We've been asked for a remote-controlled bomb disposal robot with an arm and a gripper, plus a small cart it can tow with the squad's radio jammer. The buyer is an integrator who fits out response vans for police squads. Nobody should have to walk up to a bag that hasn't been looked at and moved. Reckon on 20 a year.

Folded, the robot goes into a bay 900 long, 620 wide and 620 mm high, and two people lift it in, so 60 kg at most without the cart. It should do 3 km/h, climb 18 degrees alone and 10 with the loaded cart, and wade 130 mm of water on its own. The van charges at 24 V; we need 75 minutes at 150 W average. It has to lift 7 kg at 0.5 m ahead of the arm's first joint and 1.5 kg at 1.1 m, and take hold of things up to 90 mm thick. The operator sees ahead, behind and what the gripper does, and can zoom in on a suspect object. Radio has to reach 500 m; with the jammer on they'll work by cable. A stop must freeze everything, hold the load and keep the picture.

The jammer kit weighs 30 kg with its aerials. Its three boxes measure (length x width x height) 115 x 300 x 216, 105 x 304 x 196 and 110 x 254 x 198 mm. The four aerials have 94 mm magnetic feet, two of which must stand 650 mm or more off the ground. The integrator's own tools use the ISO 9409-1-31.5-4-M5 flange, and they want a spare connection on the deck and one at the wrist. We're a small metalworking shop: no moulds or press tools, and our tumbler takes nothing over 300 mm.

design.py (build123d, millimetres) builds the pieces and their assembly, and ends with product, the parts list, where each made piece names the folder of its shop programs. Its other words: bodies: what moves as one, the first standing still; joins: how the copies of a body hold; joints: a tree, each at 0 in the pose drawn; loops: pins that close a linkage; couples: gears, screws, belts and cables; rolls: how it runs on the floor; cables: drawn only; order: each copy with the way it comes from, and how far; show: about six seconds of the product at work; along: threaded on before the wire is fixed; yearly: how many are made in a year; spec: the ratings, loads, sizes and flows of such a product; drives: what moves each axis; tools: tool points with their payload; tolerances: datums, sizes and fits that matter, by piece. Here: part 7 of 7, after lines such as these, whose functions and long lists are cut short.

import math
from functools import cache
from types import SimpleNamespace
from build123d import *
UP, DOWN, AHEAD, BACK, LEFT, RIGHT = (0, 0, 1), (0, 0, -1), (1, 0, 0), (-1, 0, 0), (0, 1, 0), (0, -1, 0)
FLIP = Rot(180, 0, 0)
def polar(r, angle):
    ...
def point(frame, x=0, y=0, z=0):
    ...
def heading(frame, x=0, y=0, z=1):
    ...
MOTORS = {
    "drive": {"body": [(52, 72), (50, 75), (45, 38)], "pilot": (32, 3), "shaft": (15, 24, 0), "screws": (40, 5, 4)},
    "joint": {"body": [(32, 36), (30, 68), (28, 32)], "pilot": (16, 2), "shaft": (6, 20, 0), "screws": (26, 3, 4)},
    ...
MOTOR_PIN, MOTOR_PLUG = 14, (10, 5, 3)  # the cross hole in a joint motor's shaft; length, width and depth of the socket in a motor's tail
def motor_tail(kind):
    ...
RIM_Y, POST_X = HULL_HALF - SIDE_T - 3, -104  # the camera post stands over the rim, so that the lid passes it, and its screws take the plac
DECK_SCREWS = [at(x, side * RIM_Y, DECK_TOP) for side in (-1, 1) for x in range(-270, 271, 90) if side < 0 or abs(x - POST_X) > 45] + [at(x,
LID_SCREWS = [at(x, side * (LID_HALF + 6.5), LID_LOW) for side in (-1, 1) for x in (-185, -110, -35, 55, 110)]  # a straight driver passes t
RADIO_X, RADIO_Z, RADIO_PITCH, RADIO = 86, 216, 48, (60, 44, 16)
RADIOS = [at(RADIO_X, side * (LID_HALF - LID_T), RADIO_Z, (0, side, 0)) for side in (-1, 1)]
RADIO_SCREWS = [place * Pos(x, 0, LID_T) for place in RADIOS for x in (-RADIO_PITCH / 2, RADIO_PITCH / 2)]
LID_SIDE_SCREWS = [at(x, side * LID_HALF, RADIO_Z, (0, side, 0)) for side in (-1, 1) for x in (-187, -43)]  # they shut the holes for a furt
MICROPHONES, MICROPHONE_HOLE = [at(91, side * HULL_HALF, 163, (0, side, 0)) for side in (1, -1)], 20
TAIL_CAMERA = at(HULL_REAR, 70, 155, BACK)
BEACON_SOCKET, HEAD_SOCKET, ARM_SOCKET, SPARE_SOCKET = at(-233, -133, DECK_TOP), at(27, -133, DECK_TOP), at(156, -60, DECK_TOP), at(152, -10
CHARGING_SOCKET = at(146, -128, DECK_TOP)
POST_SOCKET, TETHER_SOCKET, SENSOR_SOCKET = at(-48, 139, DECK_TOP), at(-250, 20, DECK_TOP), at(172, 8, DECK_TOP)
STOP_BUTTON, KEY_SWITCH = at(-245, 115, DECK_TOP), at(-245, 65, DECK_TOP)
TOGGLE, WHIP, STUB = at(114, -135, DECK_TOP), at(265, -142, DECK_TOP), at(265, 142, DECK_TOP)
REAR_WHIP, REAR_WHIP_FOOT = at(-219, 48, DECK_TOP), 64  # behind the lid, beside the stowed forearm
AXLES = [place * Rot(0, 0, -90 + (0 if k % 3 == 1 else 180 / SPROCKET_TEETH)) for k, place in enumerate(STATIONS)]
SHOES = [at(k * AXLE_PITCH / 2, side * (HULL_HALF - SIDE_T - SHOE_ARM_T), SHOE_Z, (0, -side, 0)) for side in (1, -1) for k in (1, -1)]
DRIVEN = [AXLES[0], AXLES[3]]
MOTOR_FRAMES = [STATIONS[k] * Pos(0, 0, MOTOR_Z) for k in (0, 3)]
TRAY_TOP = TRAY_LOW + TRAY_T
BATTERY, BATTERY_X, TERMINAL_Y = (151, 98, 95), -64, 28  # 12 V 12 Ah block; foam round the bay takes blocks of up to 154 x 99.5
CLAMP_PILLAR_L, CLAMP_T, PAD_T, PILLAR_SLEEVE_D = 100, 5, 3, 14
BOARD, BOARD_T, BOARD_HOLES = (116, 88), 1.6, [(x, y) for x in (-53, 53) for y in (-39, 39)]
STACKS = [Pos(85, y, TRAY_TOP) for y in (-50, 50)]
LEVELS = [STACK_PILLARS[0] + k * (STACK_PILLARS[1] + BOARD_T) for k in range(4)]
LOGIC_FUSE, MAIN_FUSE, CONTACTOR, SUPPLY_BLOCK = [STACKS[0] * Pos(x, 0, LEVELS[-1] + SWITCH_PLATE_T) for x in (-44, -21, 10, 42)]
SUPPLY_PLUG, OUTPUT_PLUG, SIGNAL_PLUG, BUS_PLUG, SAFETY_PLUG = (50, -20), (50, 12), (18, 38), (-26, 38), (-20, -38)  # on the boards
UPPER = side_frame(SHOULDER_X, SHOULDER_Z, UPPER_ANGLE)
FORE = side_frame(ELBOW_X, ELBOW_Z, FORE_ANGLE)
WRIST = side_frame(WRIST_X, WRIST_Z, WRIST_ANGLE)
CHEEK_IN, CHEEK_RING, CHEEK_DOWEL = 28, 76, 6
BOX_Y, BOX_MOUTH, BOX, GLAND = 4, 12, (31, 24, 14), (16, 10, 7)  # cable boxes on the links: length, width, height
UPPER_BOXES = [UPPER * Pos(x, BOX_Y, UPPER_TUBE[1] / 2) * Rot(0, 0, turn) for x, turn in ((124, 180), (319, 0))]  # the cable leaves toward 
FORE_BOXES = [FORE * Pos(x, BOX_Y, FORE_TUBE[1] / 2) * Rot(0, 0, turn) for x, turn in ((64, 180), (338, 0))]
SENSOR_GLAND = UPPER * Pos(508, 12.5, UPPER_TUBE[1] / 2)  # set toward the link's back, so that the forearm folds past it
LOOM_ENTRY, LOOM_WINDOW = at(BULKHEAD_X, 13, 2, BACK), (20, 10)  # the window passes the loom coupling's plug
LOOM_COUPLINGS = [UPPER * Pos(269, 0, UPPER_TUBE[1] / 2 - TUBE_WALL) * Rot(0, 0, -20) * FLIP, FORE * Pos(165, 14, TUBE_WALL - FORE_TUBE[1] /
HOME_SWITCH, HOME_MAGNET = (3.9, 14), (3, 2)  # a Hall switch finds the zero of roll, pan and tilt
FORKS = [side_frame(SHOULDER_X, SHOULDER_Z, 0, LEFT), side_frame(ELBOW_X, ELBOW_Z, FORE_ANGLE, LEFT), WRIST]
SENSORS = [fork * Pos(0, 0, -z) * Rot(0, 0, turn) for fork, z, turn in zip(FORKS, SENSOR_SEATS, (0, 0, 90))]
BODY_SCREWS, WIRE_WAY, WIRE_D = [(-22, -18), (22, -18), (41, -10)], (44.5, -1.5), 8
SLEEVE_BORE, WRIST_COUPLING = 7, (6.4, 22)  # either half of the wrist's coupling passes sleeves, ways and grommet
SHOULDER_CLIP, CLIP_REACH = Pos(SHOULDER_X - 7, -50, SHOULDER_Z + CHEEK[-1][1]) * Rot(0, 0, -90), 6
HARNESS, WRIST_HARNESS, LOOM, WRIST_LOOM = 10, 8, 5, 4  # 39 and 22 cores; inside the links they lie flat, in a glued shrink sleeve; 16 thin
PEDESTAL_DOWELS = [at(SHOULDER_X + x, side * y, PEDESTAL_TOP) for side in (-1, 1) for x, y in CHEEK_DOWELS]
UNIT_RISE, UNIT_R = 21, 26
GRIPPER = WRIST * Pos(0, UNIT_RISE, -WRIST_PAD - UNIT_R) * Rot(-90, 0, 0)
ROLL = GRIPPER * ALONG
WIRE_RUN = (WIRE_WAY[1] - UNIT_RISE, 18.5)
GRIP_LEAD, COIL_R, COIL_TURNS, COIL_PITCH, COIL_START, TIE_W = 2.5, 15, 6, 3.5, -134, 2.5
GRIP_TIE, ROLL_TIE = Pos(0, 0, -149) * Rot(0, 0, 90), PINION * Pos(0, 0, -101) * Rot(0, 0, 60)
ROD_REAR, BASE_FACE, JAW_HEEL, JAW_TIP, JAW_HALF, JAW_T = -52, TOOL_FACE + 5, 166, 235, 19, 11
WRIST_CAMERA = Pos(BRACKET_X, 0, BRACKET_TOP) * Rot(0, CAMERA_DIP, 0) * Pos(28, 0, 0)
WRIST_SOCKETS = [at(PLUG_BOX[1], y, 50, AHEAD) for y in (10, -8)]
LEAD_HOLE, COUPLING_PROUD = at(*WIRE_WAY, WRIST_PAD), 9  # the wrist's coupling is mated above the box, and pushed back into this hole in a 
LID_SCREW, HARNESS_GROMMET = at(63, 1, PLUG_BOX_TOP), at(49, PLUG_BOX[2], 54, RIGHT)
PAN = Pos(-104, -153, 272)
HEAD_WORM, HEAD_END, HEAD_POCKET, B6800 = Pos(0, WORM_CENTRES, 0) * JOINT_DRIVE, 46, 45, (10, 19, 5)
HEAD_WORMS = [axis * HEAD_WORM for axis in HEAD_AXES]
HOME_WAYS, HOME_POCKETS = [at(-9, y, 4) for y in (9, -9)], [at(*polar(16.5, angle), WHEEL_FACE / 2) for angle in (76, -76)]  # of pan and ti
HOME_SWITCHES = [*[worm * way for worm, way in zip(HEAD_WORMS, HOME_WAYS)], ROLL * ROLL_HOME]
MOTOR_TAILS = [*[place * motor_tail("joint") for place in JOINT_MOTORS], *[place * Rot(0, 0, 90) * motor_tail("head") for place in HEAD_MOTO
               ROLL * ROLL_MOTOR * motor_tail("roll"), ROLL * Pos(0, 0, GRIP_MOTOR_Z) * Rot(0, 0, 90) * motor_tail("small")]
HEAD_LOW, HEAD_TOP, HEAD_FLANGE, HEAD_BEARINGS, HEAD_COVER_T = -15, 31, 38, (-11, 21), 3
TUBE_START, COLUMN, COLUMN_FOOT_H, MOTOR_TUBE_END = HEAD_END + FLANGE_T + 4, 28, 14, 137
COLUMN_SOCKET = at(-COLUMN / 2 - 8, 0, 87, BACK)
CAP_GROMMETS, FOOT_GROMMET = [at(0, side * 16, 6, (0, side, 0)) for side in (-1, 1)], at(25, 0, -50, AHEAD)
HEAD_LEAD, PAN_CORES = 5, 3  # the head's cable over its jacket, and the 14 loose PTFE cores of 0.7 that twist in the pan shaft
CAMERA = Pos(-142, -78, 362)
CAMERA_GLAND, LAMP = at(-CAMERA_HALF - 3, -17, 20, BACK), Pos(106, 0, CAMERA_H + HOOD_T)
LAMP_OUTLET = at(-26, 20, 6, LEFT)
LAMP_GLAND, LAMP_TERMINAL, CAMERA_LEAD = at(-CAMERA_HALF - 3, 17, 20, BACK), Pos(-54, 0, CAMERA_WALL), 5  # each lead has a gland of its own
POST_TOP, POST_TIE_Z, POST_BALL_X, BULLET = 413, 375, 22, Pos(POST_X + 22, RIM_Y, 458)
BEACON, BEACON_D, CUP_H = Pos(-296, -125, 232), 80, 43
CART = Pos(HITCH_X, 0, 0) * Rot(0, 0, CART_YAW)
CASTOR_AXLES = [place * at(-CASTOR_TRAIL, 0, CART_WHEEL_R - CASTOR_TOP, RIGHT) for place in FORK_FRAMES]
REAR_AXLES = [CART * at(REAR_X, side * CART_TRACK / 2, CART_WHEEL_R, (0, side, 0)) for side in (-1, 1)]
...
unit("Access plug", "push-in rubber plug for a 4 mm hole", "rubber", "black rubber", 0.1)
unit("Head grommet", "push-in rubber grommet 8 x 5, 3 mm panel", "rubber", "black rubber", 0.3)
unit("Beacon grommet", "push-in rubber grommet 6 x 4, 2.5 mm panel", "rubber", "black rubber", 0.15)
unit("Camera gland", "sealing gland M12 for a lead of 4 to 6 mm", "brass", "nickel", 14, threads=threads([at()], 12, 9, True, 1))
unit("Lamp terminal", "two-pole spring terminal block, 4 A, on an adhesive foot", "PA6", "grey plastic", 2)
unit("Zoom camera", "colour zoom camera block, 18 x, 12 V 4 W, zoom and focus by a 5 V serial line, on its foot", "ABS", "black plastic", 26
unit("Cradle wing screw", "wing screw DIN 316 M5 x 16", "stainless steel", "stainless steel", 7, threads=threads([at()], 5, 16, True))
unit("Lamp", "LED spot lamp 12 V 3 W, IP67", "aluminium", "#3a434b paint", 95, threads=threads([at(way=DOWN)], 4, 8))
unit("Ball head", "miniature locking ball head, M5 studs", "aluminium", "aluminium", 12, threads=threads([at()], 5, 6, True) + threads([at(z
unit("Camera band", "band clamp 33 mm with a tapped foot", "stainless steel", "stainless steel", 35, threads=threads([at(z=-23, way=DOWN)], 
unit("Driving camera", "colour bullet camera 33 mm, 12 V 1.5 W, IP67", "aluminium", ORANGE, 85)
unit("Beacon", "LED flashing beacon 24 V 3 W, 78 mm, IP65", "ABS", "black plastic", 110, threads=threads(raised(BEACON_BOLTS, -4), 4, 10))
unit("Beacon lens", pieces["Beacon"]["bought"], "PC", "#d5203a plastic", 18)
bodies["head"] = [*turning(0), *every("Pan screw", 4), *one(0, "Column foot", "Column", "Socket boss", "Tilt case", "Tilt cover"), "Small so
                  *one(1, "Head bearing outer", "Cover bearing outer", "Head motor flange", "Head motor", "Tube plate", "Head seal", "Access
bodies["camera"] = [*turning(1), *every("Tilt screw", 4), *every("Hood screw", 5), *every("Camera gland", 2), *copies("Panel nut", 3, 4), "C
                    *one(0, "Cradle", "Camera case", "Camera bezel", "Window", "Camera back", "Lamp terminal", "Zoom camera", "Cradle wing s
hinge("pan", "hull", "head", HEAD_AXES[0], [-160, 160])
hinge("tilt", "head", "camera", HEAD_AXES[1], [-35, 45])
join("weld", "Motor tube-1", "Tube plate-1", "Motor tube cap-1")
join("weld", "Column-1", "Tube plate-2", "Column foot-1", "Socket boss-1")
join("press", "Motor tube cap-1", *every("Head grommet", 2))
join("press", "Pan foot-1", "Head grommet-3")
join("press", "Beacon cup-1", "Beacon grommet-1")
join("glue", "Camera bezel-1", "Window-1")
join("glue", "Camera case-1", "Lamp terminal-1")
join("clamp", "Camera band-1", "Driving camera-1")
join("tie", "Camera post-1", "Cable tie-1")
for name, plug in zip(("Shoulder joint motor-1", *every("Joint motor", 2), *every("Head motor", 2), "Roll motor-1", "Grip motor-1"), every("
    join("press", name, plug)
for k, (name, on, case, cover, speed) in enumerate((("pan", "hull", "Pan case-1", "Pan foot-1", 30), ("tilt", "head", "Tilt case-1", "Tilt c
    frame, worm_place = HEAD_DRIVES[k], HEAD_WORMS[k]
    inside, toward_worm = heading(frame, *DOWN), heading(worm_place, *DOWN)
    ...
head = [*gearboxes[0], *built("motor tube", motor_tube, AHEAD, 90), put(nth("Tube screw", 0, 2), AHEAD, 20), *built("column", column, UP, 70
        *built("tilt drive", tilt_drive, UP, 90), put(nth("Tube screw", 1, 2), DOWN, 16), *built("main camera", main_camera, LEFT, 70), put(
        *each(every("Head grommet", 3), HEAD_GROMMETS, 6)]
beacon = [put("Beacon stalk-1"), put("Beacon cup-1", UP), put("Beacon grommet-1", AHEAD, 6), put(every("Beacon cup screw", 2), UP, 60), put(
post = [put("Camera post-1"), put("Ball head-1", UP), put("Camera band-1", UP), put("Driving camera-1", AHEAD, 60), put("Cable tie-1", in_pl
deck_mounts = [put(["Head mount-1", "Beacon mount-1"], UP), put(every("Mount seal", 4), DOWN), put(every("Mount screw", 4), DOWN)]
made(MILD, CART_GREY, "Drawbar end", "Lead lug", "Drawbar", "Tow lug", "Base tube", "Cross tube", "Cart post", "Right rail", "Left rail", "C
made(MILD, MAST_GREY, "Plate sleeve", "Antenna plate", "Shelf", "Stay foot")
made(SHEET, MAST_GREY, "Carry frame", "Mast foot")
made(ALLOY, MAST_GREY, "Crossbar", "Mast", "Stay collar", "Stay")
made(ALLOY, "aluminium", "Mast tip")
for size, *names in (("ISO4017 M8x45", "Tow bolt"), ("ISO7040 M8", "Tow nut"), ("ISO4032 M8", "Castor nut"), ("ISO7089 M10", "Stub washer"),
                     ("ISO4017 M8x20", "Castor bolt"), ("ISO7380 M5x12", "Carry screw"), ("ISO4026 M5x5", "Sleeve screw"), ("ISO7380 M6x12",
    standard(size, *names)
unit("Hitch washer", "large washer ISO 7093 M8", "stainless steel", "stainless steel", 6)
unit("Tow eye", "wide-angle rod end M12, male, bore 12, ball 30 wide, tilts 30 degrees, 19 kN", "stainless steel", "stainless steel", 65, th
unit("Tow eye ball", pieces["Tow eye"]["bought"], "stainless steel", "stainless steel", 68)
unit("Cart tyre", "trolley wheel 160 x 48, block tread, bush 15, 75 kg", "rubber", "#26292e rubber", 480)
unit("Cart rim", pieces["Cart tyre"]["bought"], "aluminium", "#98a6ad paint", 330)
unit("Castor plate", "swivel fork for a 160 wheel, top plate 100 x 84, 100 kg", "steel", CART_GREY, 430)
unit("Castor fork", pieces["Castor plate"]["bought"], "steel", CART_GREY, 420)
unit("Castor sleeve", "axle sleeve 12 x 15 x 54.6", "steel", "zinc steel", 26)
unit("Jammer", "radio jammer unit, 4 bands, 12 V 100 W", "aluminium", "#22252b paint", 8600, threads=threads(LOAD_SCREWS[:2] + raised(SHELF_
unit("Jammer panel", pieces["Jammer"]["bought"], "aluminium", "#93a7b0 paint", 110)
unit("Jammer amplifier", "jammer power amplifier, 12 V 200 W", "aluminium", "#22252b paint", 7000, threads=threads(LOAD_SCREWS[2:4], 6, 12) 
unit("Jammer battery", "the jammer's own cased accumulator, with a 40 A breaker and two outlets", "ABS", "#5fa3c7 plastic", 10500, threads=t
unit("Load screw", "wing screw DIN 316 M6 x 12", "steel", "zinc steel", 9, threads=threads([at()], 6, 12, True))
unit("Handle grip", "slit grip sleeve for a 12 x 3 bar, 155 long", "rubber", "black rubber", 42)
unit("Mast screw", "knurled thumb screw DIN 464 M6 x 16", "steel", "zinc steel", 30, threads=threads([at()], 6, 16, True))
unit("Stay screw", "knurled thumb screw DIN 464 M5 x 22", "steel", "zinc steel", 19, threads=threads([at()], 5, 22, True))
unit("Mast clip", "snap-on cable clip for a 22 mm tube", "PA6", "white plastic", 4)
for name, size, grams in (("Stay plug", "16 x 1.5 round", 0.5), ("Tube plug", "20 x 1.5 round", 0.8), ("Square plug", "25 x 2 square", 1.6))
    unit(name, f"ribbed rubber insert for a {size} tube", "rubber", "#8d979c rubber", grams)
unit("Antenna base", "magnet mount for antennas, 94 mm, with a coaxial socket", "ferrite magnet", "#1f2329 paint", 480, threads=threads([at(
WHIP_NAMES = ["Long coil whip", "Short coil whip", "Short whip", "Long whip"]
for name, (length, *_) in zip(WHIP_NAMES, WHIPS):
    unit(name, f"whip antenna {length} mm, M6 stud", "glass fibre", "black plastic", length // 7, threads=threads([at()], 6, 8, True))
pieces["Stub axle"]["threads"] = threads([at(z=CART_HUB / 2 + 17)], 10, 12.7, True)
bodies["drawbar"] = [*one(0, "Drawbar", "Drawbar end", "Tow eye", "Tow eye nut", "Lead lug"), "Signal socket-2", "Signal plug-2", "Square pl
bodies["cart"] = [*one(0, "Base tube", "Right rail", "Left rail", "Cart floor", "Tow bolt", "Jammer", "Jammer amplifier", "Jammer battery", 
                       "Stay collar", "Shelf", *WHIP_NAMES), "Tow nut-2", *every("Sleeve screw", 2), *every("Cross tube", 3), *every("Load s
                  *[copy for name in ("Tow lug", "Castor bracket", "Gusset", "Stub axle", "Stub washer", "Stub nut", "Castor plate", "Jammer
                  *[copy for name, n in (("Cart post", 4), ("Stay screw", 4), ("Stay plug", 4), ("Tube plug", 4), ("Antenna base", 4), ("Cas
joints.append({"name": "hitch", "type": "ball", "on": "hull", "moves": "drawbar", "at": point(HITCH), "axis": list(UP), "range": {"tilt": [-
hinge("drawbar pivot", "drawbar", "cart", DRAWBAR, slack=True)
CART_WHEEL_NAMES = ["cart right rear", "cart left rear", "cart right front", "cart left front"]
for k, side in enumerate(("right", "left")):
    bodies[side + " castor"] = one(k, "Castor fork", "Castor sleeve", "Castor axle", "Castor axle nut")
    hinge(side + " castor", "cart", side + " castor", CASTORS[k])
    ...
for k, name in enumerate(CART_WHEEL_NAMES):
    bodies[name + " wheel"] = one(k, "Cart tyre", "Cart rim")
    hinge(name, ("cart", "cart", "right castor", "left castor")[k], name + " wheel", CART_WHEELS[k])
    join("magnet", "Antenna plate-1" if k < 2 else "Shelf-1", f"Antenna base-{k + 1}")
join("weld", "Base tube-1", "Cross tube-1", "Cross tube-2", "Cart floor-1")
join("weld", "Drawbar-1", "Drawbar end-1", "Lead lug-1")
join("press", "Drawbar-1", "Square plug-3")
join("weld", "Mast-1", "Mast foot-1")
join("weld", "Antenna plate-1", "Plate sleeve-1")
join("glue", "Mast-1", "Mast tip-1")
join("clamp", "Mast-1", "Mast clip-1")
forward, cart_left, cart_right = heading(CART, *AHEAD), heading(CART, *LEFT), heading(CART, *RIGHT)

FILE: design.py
cart_frame = [put("Base tube-1"), put(every("Cross tube", 2), DOWN), *each(every("Stub axle", 2), REAR_AXLES, 45), put(every("Cart post", 4), UP), put(every("Tow lug", 2), forward), put(every("Castor bracket", 2), forward),
              put("Cross tube-3", DOWN), put(every("Gusset", 2), DOWN), put("Cart floor-1", UP), put(["Right rail-1", "Left rail-1"], UP, 220),
              *each(every("Tube plug", 4) + every("Square plug", 2), PIPE_ENDS + BAR_ENDS[:2], 10)]
running_gear = []
for k in range(2):
    castor = [put(one(k, "Castor plate", "Castor fork")), *built(f"castor wheel {k + 1}", [put(one(k + 2, "Cart tyre", "Cart rim")), put(f"Castor sleeve-{k + 1}", CASTOR_AXLES[k], 60)], DOWN, 110),
              put(f"Castor axle-{k + 1}", CASTOR_AXLES[k], 80), put(f"Castor axle nut-{k + 1}", CASTOR_AXLES[k] * FLIP)]
    running_gear += [put(one(k, "Cart tyre", "Cart rim"), REAR_AXLES[k], 80), put(f"Stub washer-{k + 1}", REAR_AXLES[k]), put(f"Stub nut-{k + 1}", REAR_AXLES[k]),
                     *built(f"castor {k + 1}", castor, DOWN), put(nth("Castor bolt", k, 4), UP), put(nth("Castor nut", k, 4), DOWN, 15)]
carrier = [put("Jammer amplifier-1"), *[step for k, way in enumerate((cart_right, cart_left)) for step in built(f"carry frame {k + 1}", [put(f"Carry frame-{k + 1}"), put(f"Handle grip-{k + 1}", in_place="opened")], way)],
           put("Crossbar-1", UP), put(nth("Carry screw", 0, len(CARRY_HOLES)), cart_right), put(nth("Carry screw", 1, len(CARRY_HOLES)), cart_left)]
mast = [put("Mast-1"), put("Mast foot-1", heading(CART, *BACK)), put("Mast clip-1", UP, 420), put("Stay collar-1", UP, 200), put("Sleeve screw-2", forward), *built("antenna plate", [put("Antenna plate-1"), put("Plate sleeve-1", DOWN)], UP, 150),
        put("Sleeve screw-1", heading(CART, *BACK)), put("Mast tip-1", UP)]
drawbar = [put("Drawbar-1"), put("Drawbar end-1", TOW_EYE * FLIP), put("Lead lug-1", UP), put("Square plug-3", BAR_ENDS[2], 10), put("Signal socket-2", TOW_EYE), put("Signal plug-2", TOW_EYE),
           *built("tow eye", [put(["Tow eye-1", "Tow eye ball-1"]), put("Tow eye nut-1", TOW_EYE)], TOW_EYE * FLIP)]

cart = [*cart_frame, *running_gear, *built("drawbar", drawbar, forward, 40), put("Tow bolt-1", cart_right, 50), put("Tow nut-2", cart_left),
        put(["Jammer-1", *every("Jammer panel", 2), "Jammer battery-1"], UP, 230), *built("carrier", carrier, UP, 230), put(every("Load screw", 6), DOWN),
        *built("shelf", [put("Shelf-1"), put(every("Stay foot", 2), UP)], UP), put(every("Shelf screw", 2), UP), *built("mast", mast, forward), put(every("Mast screw", 2), forward),
        *[step for k in range(2) for step in built(f"stay {k + 1}", [put(f"Stay-{k + 1}"), *each(nth("Stay plug", k, 2), STAY_ENDS[2 * k:2 * k + 2], 10)], CART * STAY_BOLTS[2 * k], 20)],
        *each(every("Stay screw", 4), [CART * p for p in STAY_BOLTS], 25), put(every("Antenna base", 4), UP), put(one(0, *WHIP_NAMES), UP, 15)]

rolling = [[name, f"Tyre-{k + 1}"] for k, name in enumerate(WHEEL_NAMES)]
rolling += [[name, f"Cart tyre-{k + 1}"] for k, name in enumerate(CART_WHEEL_NAMES)]

order += [put("Belly-1"), put("Hull side-1", LEFT), put("Hull side-2", RIGHT), put(every("Motor plate", 2) + every("Tray foot", 4), UP, 140), put(every("Motor strut", 4), UP, 50), put("Hull rim-1", UP),
          *each(every("Microphone cover", 2), MICROPHONES), put("Microphone-1", RIGHT, 20), put("Microphone-2", LEFT, 20),
          put(every("Towing eye", 2), AHEAD), put(every("Bonded seal", 2), BACK, 110), put(every("Hull nut", 2), BACK, 110), put(["Tail camera-1", "Breather-1"], BACK, 40), put(["Tail camera nut-1", "Panel nut-1"], AHEAD),
          put("Hitch bracket-1", BACK), put(every("Hitch bolt", 4), BACK), put(every("Bonded seal", 6)[2:], AHEAD, 20), put(every("Hull nut", 6)[2:], AHEAD, 20), put("Hitch pin-1", UP), put("Tow nut-1", DOWN, 20)]
for k, frame in enumerate(MOTOR_FRAMES):
    shaft_key = [put(one(k, "Drive motor", "Drive motor shaft")), put(f"Motor key-{k + 1}", heading(DRIVEN[k], *AHEAD), 10)]
    order += [*built(f"drive motor {k + 1}", shaft_key, path=[heading(frame, 0, 0, -30), [math.copysign(30, -frame.position.X), 0, 0], [0, 0, 160]]),
              put(nth("Drive motor screw", k, 4), frame, 20), put(f"Coupling-{k + 1}", frame, 25)]
for k, frame in enumerate(AXLES):
    inward, keyed = heading(frame, *DOWN), heading(frame, *AHEAD)
    spindle = [put(f"Axle-{k + 1}"), put(rings("Axle bearing", 2 * k), inward, 70), put(rings("Axle bearing", 2 * k + 1), frame, 60), put(one(k, "Sprocket key", "Hub key"), keyed, 20)]
    axle_unit = [put(f"Axle housing-{k + 1}"), put(f"Housing O-ring-{k + 1}", inward, 10), *built(f"axle {k + 1}", spindle, frame, 110), put(f"Axle circlip-{k + 1}", frame, 50), put(f"Axle seal-{k + 1}", frame, 50),
                 *[put(name, inward, 45) for name in AXLE_SPROCKETS[k]], put(sprocket_screws(k), keyed, 15)]
    order += [*built(f"axle unit {k + 1}", axle_unit, frame, 70), put(nth("Housing screw", k, 4), frame, 60),
              *built(f"hub {k + 1}", [put(f"Wheel hub-{k + 1}"), put(f"Wear ring-{k + 1}", inward)], frame, 50), put(f"Hub washer-{k + 1}", frame), put(f"Hub screw-{k + 1}", frame)]
for k in range(2):
    order += [put(nth("Coupling screw", k, 2), heading(DRIVEN[k], *AHEAD), 15), *[put(name, in_place="wound") for name in nth("Chain", k, 2)]]
for k, place in enumerate(SHOES):
    tensioner = [put(f"Shoe arm-{k + 1}"), *[put(name, place, 40) for name in one(k, "Shoe pin", "Chain shoe", "Shoe ring")]]
    order += [*built(f"tensioner {k + 1}", tensioner, place, 45), put(nth("Shoe washer", k, 2), place, 10), put(nth("Shoe screw", k, 2), place, 20)]
order += equipment
deck = [put("Deck-1"), put("Deck beam-1", DOWN), put(every("Arm stud", 2), DOWN, 60),
        put([*every("Small socket", 3), *every("Large socket", 2), "Arm socket-1", "Charging socket-1", "Signal socket-1", "Stop button-1", "Key switch-1", "Link switch-1", *every("Antenna socket", 3)], UP, 60),
        put(["Stop button nut-1", "Key switch nut-1"], DOWN, 50), put(["Socket cap-1", "Tether cap-1", "Charging cap-1"], UP)]
deck += deck_mounts
lid = [put("Lid frame-1"), put("Lid top-1", UP), put("Lid side-1", RIGHT), put("Lid side-2", LEFT), put("Command radio-1", path=[[0, 10, 0], [-20, 0, 0], [0, 0, -50]]), put("Video transmitter-1", path=[[0, -10, 0], [-20, 0, 0], [0, 0, -50]]),
       *each(every("Panel screw", 8), RADIO_SCREWS + LID_SIDE_SCREWS, 15), *each(copies("Pillar nut", 9, 12), [place * FLIP for place in LID_SIDE_SCREWS], 15),
       put("Breather-2", BACK), put("Panel nut-2", AHEAD)]
order += [put("Deck gasket-1", UP), *built("deck", deck, UP, 80), put(every("Deck screw", len(DECK_SCREWS)), UP), put(["Command antenna-1", "Video antenna-1"], UP), put("Lid gasket-1", UP, 60), *built("lid", lid, UP, 60), put(every("Lid screw", len(LID_SCREWS)), UP, 60),
          put("Telemetry antenna-1", UP), put([*every("Small plug", 2), "Head plug-1", "Arm plug-1"], UP, 60)]
for k, frame in enumerate(AXLES):
    outer, inner = one(k, "Rim half", "Inner rim half")
    wheel = [put(f"Tyre-{k + 1}"), put(f"Inner tube-{k + 1}", in_place="opened"), put(outer, frame, 60), put(inner, heading(frame, *DOWN), 60),
             put(nth("Rim screw", k, 4), frame, 50), put(nth("Rim nut", k, 4), heading(frame, *DOWN), 50)]
    order += [*built(f"wheel {k + 1}", wheel, frame, 80), put(nth("Wheel bolt", k, 4), frame, 60)]
arm += wrist_steps
order += [*built("arm", arm, UP, 120), put(every("Stud ring", 2), UP, 50), put(every("Wing nut", 2), UP, 40), put("Signal plug-1", UP, 20)]
order += [*built("head", head, UP, 60), put(every("Mount bolt", 2), BACK, 40), *built("beacon", beacon, UP, 60), put(every("Stalk screw", 2), RIGHT, 25), *built("post", post, UP), put(every("Post screw", 2), UP)]
order += [*built("cart", cart, UP, 50), put("Hitch washer-1", UP), put("Wing nut-3", UP)]

# Supply: two 12 V 12 Ah batteries in series give 24 V through the 40 A main fuse.
#   24 V drive rail, 40 A peak: through the contactor to the supply block by 6 mm2, and from there by a pair of 2.5 mm2 to each bridge and joint board.
#   24 V logic rail, 3.5 A: from the main fuse through the 5 A logic fuse and the key switch to the controller board, which makes 12 V 2 A (cameras, lamp, video transmitter) and 5 V 1 A (logic, radio).
#   24 V brake rail, 0.9 A: from the logic rail through one contact of the stop button, and along the bus cable to every brake. No motor can feed it, so a stop always applies the brakes.
#   The other contact lies in the contactor's coil. Two relays on the controller board have contacts in series with both, and drop after 0.5 s without the console's signal. A stop also blocks the MOSFET bridges and clears a latch, which keeps the contactor open until the operator resets it; video and radio stay on.
#   The charger feeds the logic fuse by a capped socket on the deck, so the lid stays on. The leads to the lid lie in loops under it, and let it rise by 150 while they are unplugged.
# Drivers: each bridge board has one MOSFET bridge with a current shunt, a brake switch and an encoder input.
#   Bridge boards 1 and 2: the drive motors (12 A peak) with their brakes and encoders. Bridge boards 3 and 4: shoulder and elbow (5 A peak, on doubled contacts of the arm socket) with theirs.
#   Joint board 1, jumpers on: DRV8871 bridges for wrist pitch (2.9 A), roll (0.85 A) and grip (0.9 A), with their encoders, two brakes, roll's home sensor and the angle sensors of elbow and wrist, by the arm socket and harness.
#   The shoulder's angle sensor reaches that board by the sensor socket: 5 V 2, clock, data and select 3.
#   Joint board 2, jumpers off: pan and tilt (0.4 A) with their encoders and home sensors, by the head socket. The boards talk over one RS-485 bus.
#   Controller board: tilt sensor, stop relays with their timer, radios, tether socket, link switch, microphones, four cameras, the zoom camera's serial line, lamp, beacon and the spare socket.
#   The arm socket uses 39 of its 50 contacts: motors 14, encoders 10, angle sensors 4, brakes 5, camera 3, 5 V 2, home sensor 1.
#   The head socket uses its 19: pan and tilt 10, 5 V 2, and the 7 that go on through the column's socket: video 2, 12 V 2, serial line 2, the lamp's switched return 1.
# The jammer's own battery feeds the jammer (8 A) and its amplifier (17 A) by a 2 x 4 mm2 lead each.
HERE = Location()


def hull(*spots):
    return via("hull", HERE, *spots)


def plug_on(stack, level, place, *beyond):
    """The given stations of a wire near a plug on a board, all measured from that plug."""
    return via("hull", STACKS[stack] * Pos(*place, LEVELS[level] + BOARD_T), *beyond)


def terminal(stack, level, place):  # a power plug that opens ahead
    return plug_on(stack, level, place, (0, 0, 4), (20, 0, 4))


def header(stack, level, place):  # a plug that opens to the board's side
    return plug_on(stack, level, place, (0, 0, 3), (0, math.copysign(6, place[1]), 10))


def under_deck(place, depth=8):
    return via("hull", place, (0, 0, -depth - 12), (0, 0, -depth))


def at_radio(place, x):
    return via("hull", place, (x, 0, -RADIO[1] - 8), (x, 0, -RADIO[1]))


# Power
POLE_X, POLE_Z = BATTERY_X + BATTERY[0] / 2 - 14, TRAY_TOP + PAD_T + BATTERY[2] + 5
INNER_POLE, OUTER_POLE = BATTERY[1] / 2 - TERMINAL_Y, BATTERY[1] / 2 + TERMINAL_Y
RED = "red rubber"
cable(4, hull((POLE_X, -INNER_POLE, POLE_Z), (POLE_X, -INNER_POLE + 4, POLE_Z + 13), (POLE_X, 0, POLE_Z + 22), (POLE_X, INNER_POLE - 4, POLE_Z + 13), (POLE_X, INNER_POLE, POLE_Z)), finish=RED)
PLUS, MINUS = (via("hull", SUPPLY_BLOCK, (0, y, 19), (6, y, 25)) for y in (-8, 8))
cable(5, hull((POLE_X, -OUTER_POLE, POLE_Z), (POLE_X + 4, -OUTER_POLE, POLE_Z + 13), (28, -68, 197)), via("hull", MAIN_FUSE, (-4, -8, 44), (0, -8, 27)), finish=RED)
cable(5, via("hull", MAIN_FUSE, (0, 8, 27), (3, 8, 44), (15, 8, 56)), via("hull", CONTACTOR, (-3, 8, 48), (0, 8, 35)), finish=RED)
cable(5, via("hull", CONTACTOR, (0, -8, 35), (8, -8, 39), (20, -8, 35)), via("hull", SUPPLY_BLOCK, (-4, -8, 26), (0, -8, 19)), finish=RED)
cable(5, hull((POLE_X, OUTER_POLE, POLE_Z), (POLE_X + 4, OUTER_POLE, POLE_Z + 13), (40, 62, 196), (96, 20, 180), (124, -18, 174)), MINUS[:1])
for stack, level in ((stack, level) for stack in (0, 1) for level in range(3)):  # each pair lands on both studs, and is drawn from one
    lane = 170 + 6 * (2 - level)
    cable(6, (PLUS, MINUS)[stack], hull((lane - 14, -62 + 40 * stack, 164), (lane, -68 + 84 * stack, TRAY_TOP + LEVELS[level] + 26)), terminal(stack, level, SUPPLY_PLUG)[::-1], finish=RED)
cable(2.5, via("hull", MAIN_FUSE, (0, 8, 27), (-3, 8, 36), (-12, 8, 41)), via("hull", LOGIC_FUSE, (3, 8, 36), (0, 8, 27)), finish=RED)
cable(2.5, via("hull", LOGIC_FUSE, (0, -8, 27), (-6, -6, 42)), hull((-20, -20, 196), (-150, 14, 186), (-205, 50, 158), (-228, 61, 138)), via("hull", KEY_SWITCH, (-4, -3, -50), (0, -3, -42)), finish=RED)
cable(2.5, via("hull", KEY_SWITCH, (0, 3, -42), (6, 3, -51)), hull((-226, 68, 140), (-200, 60, 160), (-150, 26, 184), (20, 24, 184), (140, 16, 174), (168, 22, 162)), terminal(1, 3, SUPPLY_PLUG)[::-1], finish=RED)
cable(2.5, MINUS, hull((156, -10, 170), (170, 20, 158)), terminal(1, 3, SUPPLY_PLUG)[::-1])
cable(2.5, via("hull", LOGIC_FUSE, (0, -8, 27), (2, -11, 35), (10, -24, 38)), hull((80, -100, 168), (118, -116, 160), (138, -125, 162)), under_deck(CHARGING_SOCKET), finish=RED)
cable(2.5, MINUS, hull((141, -58, 172), (140, -90, 158), (144, -116, 158)), under_deck(CHARGING_SOCKET))
# Drive motors, with brake and encoder leads
MOTOR_TAIL = motor_tail("drive").position.Z
cable(6, terminal(0, 0, OUTPUT_PLUG), hull((176, -44, 86), (196, -68, 100)), via("hull", MOTOR_FRAMES[0], (-34, 0, MOTOR_TAIL + 18), (-22.5, 0, MOTOR_TAIL + 18)))
cable(6, terminal(1, 0, OUTPUT_PLUG), hull((172, 72, 94), (174, 88, 135), (150, 104, 166), (60, 112, 168), (-120, 112, 168), (-170, 100, 150), (-192, 86, 115)), via("hull", MOTOR_FRAMES[1], (-34, 0, MOTOR_TAIL + 18), (-22.5, 0, MOTOR_TAIL + 18)))
cable(3, header(0, 0, SIGNAL_PLUG), hull((135, -2, 92), (170, -8, 96), (192, -56, 108)), via("hull", MOTOR_FRAMES[0], (-34, 0, MOTOR_TAIL + 8), (-22.5, 0, MOTOR_TAIL + 8)))
cable(3, header(1, 0, SIGNAL_PLUG), hull((100, 97, 120), (90, 100, 150), (50, 106, 168), (-120, 106, 168), (-168, 94, 150), (-190, 80, 117)), via("hull", MOTOR_FRAMES[1], (-34, 0, MOTOR_TAIL + 8), (-22.5, 0, MOTOR_TAIL + 8)))
# Bus
for stack, level in ((1, 3), (1, 2), (1, 1), (0, 2), (0, 1)):
    cable(3, header(stack, level, BUS_PLUG), plug_on(stack, level, BUS_PLUG, (-8, 12, 4), (-8, 12, -6)), header(stack, level - 1, BUS_PLUG)[::-1])
cable(3, header(1, 3, BUS_PLUG), hull((50, 86, 172), (36, 50, 176), (40, 10, 165), (52, 0, 144)), header(0, 2, BUS_PLUG)[::-1])
# To what stands on the deck
TO_ARM, TO_HEAD = [*hull((166, -52, 152)), *under_deck(ARM_SOCKET)], [*hull((178, -32, 160), (142, -106, 166), (70, -124, 164), (37, -132, 163)), *under_deck(HEAD_SOCKET)]
for stack, level, ahead in ((0, 1, (172, -40, 120)), (1, 1, (188, 30, 118)), (0, 2, (166, -40, 136))):
    cable(4, terminal(stack, level, OUTPUT_PLUG), hull(ahead), TO_ARM)
for level in (1, 2):
    cable(3, header(0, level, SIGNAL_PLUG), plug_on(0, level, SIGNAL_PLUG, (32, 11, 12), (58, 0, 14)), TO_ARM)
cable(3, header(1, 1, SIGNAL_PLUG), hull((130, 98, 116), (172, 84, 122), (192, 30, 130)), TO_ARM)
cable(4, terminal(1, 2, OUTPUT_PLUG), hull((184, 40, 142)), TO_HEAD)
cable(3, header(1, 2, SIGNAL_PLUG), hull((130, 98, 137), (170, 84, 142), (188, 40, 148)), TO_HEAD)
for socket in (TO_ARM, TO_HEAD):  # video and 12 V; to the head also the serial line for zoom and focus
    cable(3, header(1, 3, SIGNAL_PLUG), hull((130, 98, 160), (172, 80, 160), (190, 30, 156)), socket)
cable(2, terminal(1, 3, OUTPUT_PLUG), hull((178, 46, 154)), TO_HEAD)  # the lamp's switched return
cable(3, header(0, 2, SIGNAL_PLUG), hull((130, -1, 138), (160, 6, 150)), under_deck(SENSOR_SOCKET))
SIGNALS = header(1, 3, SIGNAL_PLUG)
cable(3, SIGNALS, hull((96, 100, 168), (20, 122, 172), (-34, 131, 166)), under_deck(POST_SOCKET))
cable(3, SIGNALS, hull((92, 90, 176), (20, 92, 179), (-150, 84, 178), (-215, 40, 166), (-240, 24, 164)), under_deck(TETHER_SOCKET))
cable(3, SIGNALS, hull((94, 96, 172), (20, 102, 176), (-160, 98, 172), (-230, 88, 141), (-262, 74, 150)), via("hull", TAIL_CAMERA, (0, 0, -34), (0, 0, -24)))
cable(2, SIGNALS, hull((100, 110, 160), (93, 130, 163)), via("hull", MICROPHONES[0], (0, 0, -14), (0, 0, -8)))
cable(3, SIGNALS, hull((102, 84, 176), (80, 66, 198), (20, 60, 208), (-10, 44, 212), (20, 27, 214), (70, 28, 214)), at_radio(RADIOS[1], 0))
CONTROL = header(1, 3, SAFETY_PLUG)
cable(3, CONTROL, hull((68, 2, 175), (54, 0, 202), (10, 4, 210), (-16, -10, 212), (14, -23, 212), (70, -28, 214)), at_radio(RADIOS[0], 0))
cable(2.5, CONTROL, hull((52, 2, 178), (-20, 30, 196), (-150, 60, 182), (-205, 96, 160), (-228, 110, 146)), via("hull", STOP_BUTTON, (4, -3, -43), (0, -3, -34)))
cable(2.5, via("hull", STOP_BUTTON, (0, 0, -34), (6, -2, -46), (30, -8, -44), (80, -20, -16)), hull((-20, 60, 184), (50, 10, 192), (86, -18, 178)), via("hull", CONTACTOR, (0, 24, 24), (0, 16, 20)))
cable(2.5, CONTROL, hull((72, -4, 166)), via("hull", CONTACTOR, (-8, 26, 20), (-8, 16, 20)))
cable(3, CONTROL, hull((56, -4, 172), (20, -40, 182), (-100, -84, 180), (-190, -112, 166), (-224, -130, 164)), under_deck(BEACON_SOCKET))
cable(3, terminal(1, 3, OUTPUT_PLUG), hull((174, 50, 160), (186, -20, 170), (178, -80, 164), (158, -97, 163)), under_deck(SPARE_SOCKET))
cable(2, CONTROL, hull((70, -8, 170), (78, -90, 178), (100, -122, 162), (112, -133, 163)), under_deck(TOGGLE, 16)[1:])
cable(2, CONTROL, hull((72, -10, 174), (80, -94, 174), (89, -128, 164)), via("hull", MICROPHONES[1], (0, 0, -14), (0, 0, -8)))
for side, radio, antenna in ((-1, RADIOS[0], WHIP), (1, RADIOS[1], STUB)):
    cable(2.5, at_radio(radio, 20)[::-1], hull(*[(x, side * y, z) for x, y, z in ((100, 26, 218), (70, 14, 222), (10, 16, 230), (-14, 34, 232), (10, 50, 226), (50, 48, 205), (96, 62, 196))]),
          hull((112, side * 88, 180), (150, side * 118, 170), (235, side * 140, 160), (258, side * 142, 163)), under_deck(antenna, 6))
cable(2.5, at_radio(RADIOS[0], -20)[::-1], hull((50, -34, 218), (-20, -50, 224), (-100, -70, 226), (-140, -40, 222), (-156, 0, 204), (-180, 44, 175), (-208, 50, 164)), under_deck(REAR_WHIP, 6))

# Arm harness in three lengths, each jacketed round its joint and a flat loom inside the links; they meet at the loom couplings, and branch to the plugs of motors and sensors
ARM_LEAD = "#3b2f2c rubber"


def from_box(body, box):
    """From where the jacket ends out through the mouth of a cable box."""
    return via(body, box, (6, 0, BOX_MOUTH / 2), (22, 0, BOX_MOUTH / 2))


def through_clip(body, clip, d):
    return via(body, clip, *[(CLIP_REACH + d / 2, y, d / 2 + 1.3) for y in (-8, 8)])


def at_coupling(body, k, side):
    return via(body, LOOM_COUPLINGS[k], (side * 28, 0, 9), (side * 16, 0, 7.5))


def under_tie(body, tie, d):
    return via(body, ROLL * tie, *[((d + GRIP_LEAD) / 2, 0, z) for z in (0, TIE_W)])


def at_motor(body, k, lead=12):
    return via(body, MOTOR_TAILS[k], (0, 0, MOTOR_PLUG[2] + lead), (0, 0, MOTOR_PLUG[2]))


cable(HARNESS, via("hull", ARM_SOCKET, (0, 0, 57), (0, 0, 76)), hull((162, -60, 300), (192, -61, 328)), through_clip("hull", SHOULDER_CLIP, HARNESS), hull((300, -67, 323), (345, -78, 294), (360, -54, 284), (337, -40, 312), (285, -42, 342)),
      via("upper arm", UPPER, (64, -26, 40), (84, -5, 31)), from_box("upper arm", UPPER_BOXES[0])[::-1], finish=ARM_LEAD)
cable(LOOM, from_box("upper arm", UPPER_BOXES[0])[:1], via("upper arm", UPPER, (126, 6.5, 22), (131, 10.5, 15.4), (140, 17, 11), (170, 21, 8), (215, 18, 7)), at_coupling("upper arm", 0, -1))
cable(LOOM, at_coupling("upper arm", 0, 1)[::-1], via("upper arm", UPPER, (308, -4, 12), (315, 2, 20)), from_box("upper arm", UPPER_BOXES[1])[:1])
cable(HARNESS, from_box("upper arm", UPPER_BOXES[1]), via("upper arm", UPPER, (400, 30, 33), (470, 72, 38), (530, 72, 40)), via("forearm", FORE, (-12, -54, 45), (10, -25, 52), (32, -8, 46)), from_box("forearm", FORE_BOXES[0])[::-1], finish=ARM_LEAD)
cable(LOOM, from_box("forearm", FORE_BOXES[0])[:1], via("forearm", FORE, (70, 6, 25), (84, 11, 9)), via("forearm", FORE * LOOM_ENTRY, (0, 0, 8), (0, 0, 2), (0, 0, -4)), via("forearm", FORE, (119, 13, 1)), at_coupling("forearm", 1, -1))
cable(LOOM, at_coupling("forearm", 1, 1)[::-1], via("forearm", FORE, (215, 17, -11), (250, 22, 2), (300, 17, 14), (322, 9, 18), (332, 6, 24)), from_box("forearm", FORE_BOXES[1])[:1])
# The wrist's loop is 245 long from bush to grommet and slides in its swivelling clip, so that no bend is under R 24 from -65 to 115 degrees of pitch
cable(WRIST_HARNESS, via("forearm", FORE_BOXES[1], *[(x, 0, BOX_MOUTH / 2) for x in (6, 14, 16)]), via("forearm", FORE, (367, 7, 33), (376, 15, 39), (380, 24, 48), (385, 28, 60), (395, 27, 69), (406, 22, 73)),
      through_clip("harness clip", WRIST_CLIP, GUIDE_BORE)[::-1], via("wrist", WRIST, (20, 3, 77), (27, -1, 89), (31, -8, 99), (36, -20, 104), (40, -32, 102), (45, -42, 93), (48, -45, 80), (49, -42, 67), (49, -33, 57), (49, -20, 54), (49, -18, 54), (49, -12, 54)))
cable(4, via("upper arm", UPPER, (215, 18, 7), (236, 16, -2), (242, 5, -4)), at_motor("upper arm", 0))
cable(4, via("upper arm", UPPER, (215, 18, 7), (250, 20, -6), (320, 8, -6)), at_motor("upper arm", 1))
cable(4, via("forearm", FORE, (119, 13, 1), (140, 9, 0), (165, 2, 0)), at_motor("forearm", 2))
cable(3.5, via("hull", CAP_FRAME * PALE_CAP_LEAD * Rot(0, 0, 215), (0, 0, 3), (0, 0, 12), (3, 0, 15.4), (8, 0, 15.5), (18, 0, 16)), hull((194, -86, 241), (174, -88, 227), (167, -84, 214), (172, -76, 202), (179, -60, 197), (179, -40, 203), (175, -20, 226)),
      via("hull", SENSOR_SOCKET, (0, -12, 41), (0, -3, 37), (0, 0, 28), (0, 0, 21)))
cable(3, at_coupling("upper arm", 0, 1)[::-1], via("upper arm", UPPER, (322, 8, 8), (355, 20, 11)), via("upper arm", SENSOR_GLAND, (-30, 7, -7), (-10, 7, -5), (-2, 5, -4.2), (1, 0, -2), (4, 0, 2), (9, 0, 2.6), (18, 2, 5)), via("upper arm", UPPER, (552, 28, 30), (566, 48, 31)), via("forearm", FORE, (-14, -50, 32), (-2, -42, 31.5), (0, -32, 31.5), (0, -19, 31.5)))
JACKET_END, COUPLING_TOP = via("wrist", WRIST * HARNESS_GROMMET, (0, 0, -6)), WRIST * LEAD_HOLE * Pos(0, 0, COUPLING_PROUD)  # in the plug box the cores lie loose
cable(2.5, JACKET_END, via("wrist", COUPLING_TOP, (2, -4.5, 7.5), (0.3, -0.7, 3.5), (0, 0, 0)))
cable(1.5, JACKET_END, via("wrist", WRIST, (50, 0, 54)), via("wrist", WRIST * WRIST_SOCKETS[0], (0, 1, -13), (0, 0, -8)))
cable(1.5, JACKET_END, via("wrist", WRIST * WRIST_SOCKETS[1], (0, 0, -12), (0, 0, -8)))
cable(WRIST_LOOM, via("wrist", COUPLING_TOP, (0, 0, -WRIST_COUPLING[1])), via("wrist", WRIST, (*WIRE_WAY, -26), (*WIRE_WAY, -31.5), (41, WIRE_WAY[1], -40)), via("wrist", ROLL, (*WIRE_RUN, 32.5), (*WIRE_RUN, 26), (*WIRE_RUN, -56), (*WIRE_RUN, -66)))
cable(3, via("wrist", ROLL, (*WIRE_RUN, -66), (-24, 19, -76), (-31, 18, -100), (-32, 17, -140), (-32, 17, -151), (-32, 14.4, -157.4)), via("wrist", MOTOR_TAILS[5], (8, 0, MOTOR_PLUG[2]), (5, 0, MOTOR_PLUG[2])))
cable(1.5, via("wrist", ROLL, (*WIRE_RUN, -66), (-8, 21, -84), (12, 19, -88), (22, 6, -84)), via("wrist", HOME_SWITCHES[2], (0, 0, HOME_SWITCH[1] + 5), (0, 0, HOME_SWITCH[1])))
cable(2, via("wrist", SENSORS[2], (0, 7, 2), (0, 11, 2)), via("wrist", ROLL, (WIRE_RUN[0], UNIT_R, -12), (WIRE_RUN[0], WIRE_RUN[1] + 2, -11), (*WIRE_RUN, -4)))
GRIP_COIL = [(*polar(COIL_R, 90 + 45 * k), COIL_START + k * COIL_PITCH / 8) for k in range(1, 8 * COIL_TURNS + 1)]
cable(GRIP_LEAD, via("gripper", MOTOR_TAILS[6], (5, 0, MOTOR_PLUG[2]), (6, 0, MOTOR_PLUG[2]), (11.3, 0, 0.8), (13.3, 0, -4.5)), under_tie("gripper", GRIP_TIE, MOTORS["small"]["body"][1][0]),
      via("gripper", ROLL, (-2.5, 12.5, -138), *GRIP_COIL[:4 * COIL_TURNS]), via("wrist", ROLL, *GRIP_COIL[4 * COIL_TURNS:], (-14, 14, -112), (-22.3, 12.8, -108.5)),
      under_tie("wrist", ROLL_TIE, MOTORS["roll"]["body"][0][0]), via("wrist", ROLL, (-23, 16, -80), (*WIRE_RUN, -66)))
# The wrist camera's lead crosses the fork ahead of the forearm's swing, and runs back on the far cheek, along the wrist unit
cable(4.5, via("wrist", WRIST * WRIST_SOCKETS[1], (0, 0, 31), (0, 0, 48)), via("wrist", WRIST, (146, -3, 48), (164, 20, 46), (142, 43, 42), (88, 44, 10), (44, 42, -26), (10, 41, -33), (-38, 38, -33), (-55, 60, -36), (-50, 92, -56)),
      via("wrist", GRIPPER * WRIST_CAMERA, (-42, 0, 16), (-27, 0, 17)))

# Camera head, second camera and beacon
TUBE_CAP = HEAD_WORMS[0] * Pos(0, 0, MOTOR_TUBE_END + 6)
cable(HEAD_LEAD, via("hull", HEAD_SOCKET, (0, 0, 41), (1, 3, 50)), via("hull", TUBE_CAP, (0, -22, 0), (0, -14, 0), (0, 14, 0), (0, 22, 0)), via("hull", PAN, (132, 18, 44), (102, 6, 47), (68, -4, 16), (54, 0, -28), (40, 0, -48)),
      via("hull", PAN * FOOT_GROMMET, (0, 0, -1), (0, 0, -8)))
CAP_ENTRY, COLUMN_ENTRY = via("hull", TUBE_CAP, (0, -13, 0), (0, -6, -3)), via("head", PAN, (0, -2, 54))
# The jacket ends behind the pan foot's grommet, in a glued shrink collar that can't pull through it; from there the cores run loose up the pan shaft
cable(PAN_CORES, via("hull", PAN * FOOT_GROMMET, (0, 0, -8)), via("hull", PAN, (10, 0, -50), (5, 0, -48.7), (1.3, 0, -45), (0, 0, -40), (0, 0, -33), (0, 0, 0)), via("head", PAN, (0, 0, HEAD_FLANGE)), COLUMN_ENTRY)
cable(3, CAP_ENTRY, at_motor("hull", 3))
cable(2.5, COLUMN_ENTRY, at_motor("head", 4, 3))
cable(2.1, COLUMN_ENTRY, via("head", PAN, (-5, -1.5, 60), (-13, -4, 67), (-15, -9, 76), (-15, -10, 81), (-15.7, -10, 84), (-17.3, -10, 86.4)), via("head", HEAD_WORMS[1] * COLUMN_SOCKET, (0, 0, -8)))  # the camera's seven cores

for body, worm_place, way, end in zip(("hull", "head"), HEAD_WORMS, HOME_WAYS, (CAP_ENTRY[::-1], COLUMN_ENTRY)):
    x, y, z = way.position
    cable(1.5, via(body, worm_place, (x, y, z + HOME_SWITCH[1]), (x, y, HEAD_END), (0.94 * x, 0.94 * y, TUBE_START), (0.93 * x, 0.93 * y, 76), (0.75 * x, 0.75 * y, 108)), end)
cable(CAMERA_LEAD, via("head", HEAD_WORMS[1] * COLUMN_SOCKET, (0, 0, 31), (0, 0, 40)), via("head", HERE, (-178, -156, 330), (-196, -146, 301), (-224, -130, 312)), via("camera", CAMERA * CAMERA_GLAND, (-22, 14, 42), (-4, 2, 32), (0, 0, 19), (0, 0, 16), (0, 0, -9), (0, 0, -12), (6, -6, -30)))
cable(CAMERA_LEAD, via("camera", CAMERA * LAMP * LAMP_OUTLET, (0, 0, 0), (0, 0, 2)), via("camera", CAMERA, (79, 34, 106), (73, 45, 96), (56, 46, 80), (-14, 46, 54), (-56, 47, 38), (-94, 49, 23), (-110, 33, 20)),
      via("camera", CAMERA * LAMP_GLAND, (0, 4.7, 29.3), (0, 0, 18), (0, 0, 16), (0, 0, -10)))
for side, gland in ((-1, CAMERA_GLAND), (1, LAMP_GLAND)):  # the lamp's two cores
    cable(2, via("camera", CAMERA * gland, (0, 0, -10)), via("camera", CAMERA * LAMP_TERMINAL, (-4, side * 13, 17), (0, side * 6, 14), (0, side * 4, 8)))
cable(3, via("hull", POST_SOCKET, (0, 0, 31), (-1, 0, 56)), via("hull", Pos(POST_X, RIM_Y, 0), (38, -2, 286), (4, 13, 292), (-30, 12, 282), (-43, 5, 300), (-35, 0, 324), (-15, 0, 344), (-11.7, 0, POST_TIE_Z), (-15, 0, 404), (-26, 0, 444)), via("hull", BULLET, (-42, 0, 0), (-32, 0, 0)))
cable(3.5, via("hull", BEACON_SOCKET, (0, 0, 31), (-1, 0, 42)), via("hull", BEACON, (52, -2, 19), (42, 0, 20), (26, 0, 20)))

# The jammer's coaxial leads lie in loose coils on the cart: (x, y, z) of a coil's middle, half its width and height, and how far it is turned
COILS = [[(-679, -50, 445, 112, 96, 30), (-736, -20, 425, 72, 80, 50), (-700, 10, 420, 50, 74, 10), (-604, -90, 378, 44, 40, 40)],
         [(-668, 40, 420, 92, 80, 35), (-640, 60, 405, 70, 62, 20), (-600, 60, 410, 52, 68, 45), (-485, 120, 445, 50, 64, 30)],
         [(-735, -105, 400, 70, 50, 38), (-790, -110, 455, 42, 56, 45), (-720, -70, 430, 46, 78, 60), (-690, -100, 410, 84, 70, 25)],
         [(-640, 150, 405, 56, 60, 40), (-690, 90, 425, 96, 76, 30), (-700, 60, 390, 44, 50, 55), (-590, 50, 400, 40, 52, 15)]]


def coiled(x, y, z, width, height, turn):
    return via("cart", CART * Pos(x, y, z) * Rot(0, 0, turn), *[(width * math.sin(k * math.pi / 3), 2 * k - 6, -height * math.cos(k * math.pi / 3)) for k in range(1, 6)])


def cart_run(*spots):
    return via("cart", CART, *spots)


LEAD_ENDS = [cart_run((-378, -30, 453), (-380, -8, 453), (-392, 20, 440), (-440, -10, 400), (-560, -40, 380)), cart_run((-372, 50, 452), (-400, 46, 425), (-470, 50, 392), (-560, 60, 378)),
             *[via("cart", CART * antenna * ANTENNA_LEAD, (0, 0, 12), (-2, 0, 26)) for antenna in ANTENNAS[2:]]]
for start, coils, y in zip(LEAD_ENDS, COILS, (-110, 110, -55, 55)):
    cable(5, start, *[coiled(*coil) for coil in coils], via("cart", CART * Pos(-575, y, CART_FLOOR + AMPLIFIER[3] + 22), (-10, 0, 26), (0, 0, 0)))
cable(5, cart_run((-783, -120, 226), (-815, -128, 236), (-862, -170, 315), (-840, -190, 385), (-770, -236, 400), (-690, -200, 372), (-640, -196, 330), (-600, -198, 240), (-560, -200, 222), (-420, -205, 290), (-372, -196, 345), (-380, -170, 410), (-470, -90, 450), (-570, -10, 380), (-575, 0, 332)))
cable(5, cart_run((-726, -156, 224), (-716, -166, 220), (-660, -164, 170), (-640, -140, 126), (-625, -120, 124)))
cable(8, via("cart", CART * BATTERY_OUTLETS[0], (-8, 0, 15), (-20, 0, 15)), via("cart", CART * AMPLIFIER_INLET, (0, 0, POWER_SOCKET[1])))
cable(8, via("cart", CART * BATTERY_OUTLETS[1], (0, -8, 15), (0, -24, 15)), cart_run((-484, 140, 310), (-520, 140, 319)), via("cart", CART * JAMMER_INLET, (0, 0, 40), (0, 0, POWER_SOCKET[1])))
# The jammer's switching lead runs under the floor and along the drawbar to its plug
cable(4, cart_run((JAMMER[0], 24, 140), (-806, 24, 138), (-822, 24, 118), (-806, 24, 102), (-760, 24, 102), (-440, 24, 102), (-398, 24, 103), (-380, 24, 130)), via("drawbar", CART, (-345, 10, 150), (-240, 0, 154), (-140, 0, 160)),
      via("drawbar", PARKING_SOCKET, (0, 0, 36), (0, 0, 21)))


def dowelled(frame, places, depth):
    """The cheeks' dowel holes are reamed to close positions, which line up the shoulder's bearings."""
    return {"features": [{"at": point(frame.inverse() * place, z=depth), "d": CHEEK_DOWEL, "size": "H7", "position": 0.02} for place in places]}

product = {
    "name": "Six-wheeled bomb disposal robot with arm and jammer cart",
    "yearly": 20,
    "pieces": pieces,
    "bodies": bodies,
    "joins": joins,
    "joints": joints,
    "couples": couples,
    "loops": loops,
    "drives": drives,
    # Load chart on level ground without the cart: 7 kg to 0.6 m ahead of the shoulder, 4 kg to 0.85 m, 2 kg at full reach; the controller keeps to it by the shoulder's current and the angle sensors
    "tools": [{"on": "Jaw-1", "at": point(GRIPPER, JAW_TIP - 15, 0, 0), "payload_kg": 7}],
    "rolls": {"along": list(AHEAD), "wheels": rolling},
    "cables": cables,
    "order": order,
    "tolerances": {"together": [["Shoulder drive trunnion", "Shoulder hub"], ["Drive trunnion", "Elbow hub"], ["Drive trunnion", "Wrist hub"]],
                   "Pedestal": dowelled(Location(), PEDESTAL_DOWELS, -4), "Idle cheek": dowelled(FORKS[0], PEDESTAL_DOWELS[:2], 4), "Drive cheek": dowelled(FORKS[0], PEDESTAL_DOWELS[2:], 4)},
    "show": [
        {"move": {"roll": 250, "pan": -40}, "seconds": 1.2},
        {"move": {"shoulder": -100, "elbow": 28, "wrist pitch": 20, "grip": 24, "pan": 10, "tilt": -18}, "seconds": 1.7},
        {"move": {"grip": 6}, "seconds": 0.6},
        {"move": {"shoulder": -35, "elbow": 45, "wrist pitch": -5, "wrist roll": 90, "tilt": 30}, "seconds": 1.5},
        {"move": {"roll": 0, "shoulder": 0, "elbow": 0, "wrist pitch": 0, "wrist roll": 0, "pan": 0, "tilt": 0}, "seconds": 1.4},
    ],
    "spec": {"grams": 97000, "volts": 24, "watts": 150, "run_hours": 1.25, "use": "vehicle, outdoor"},
}
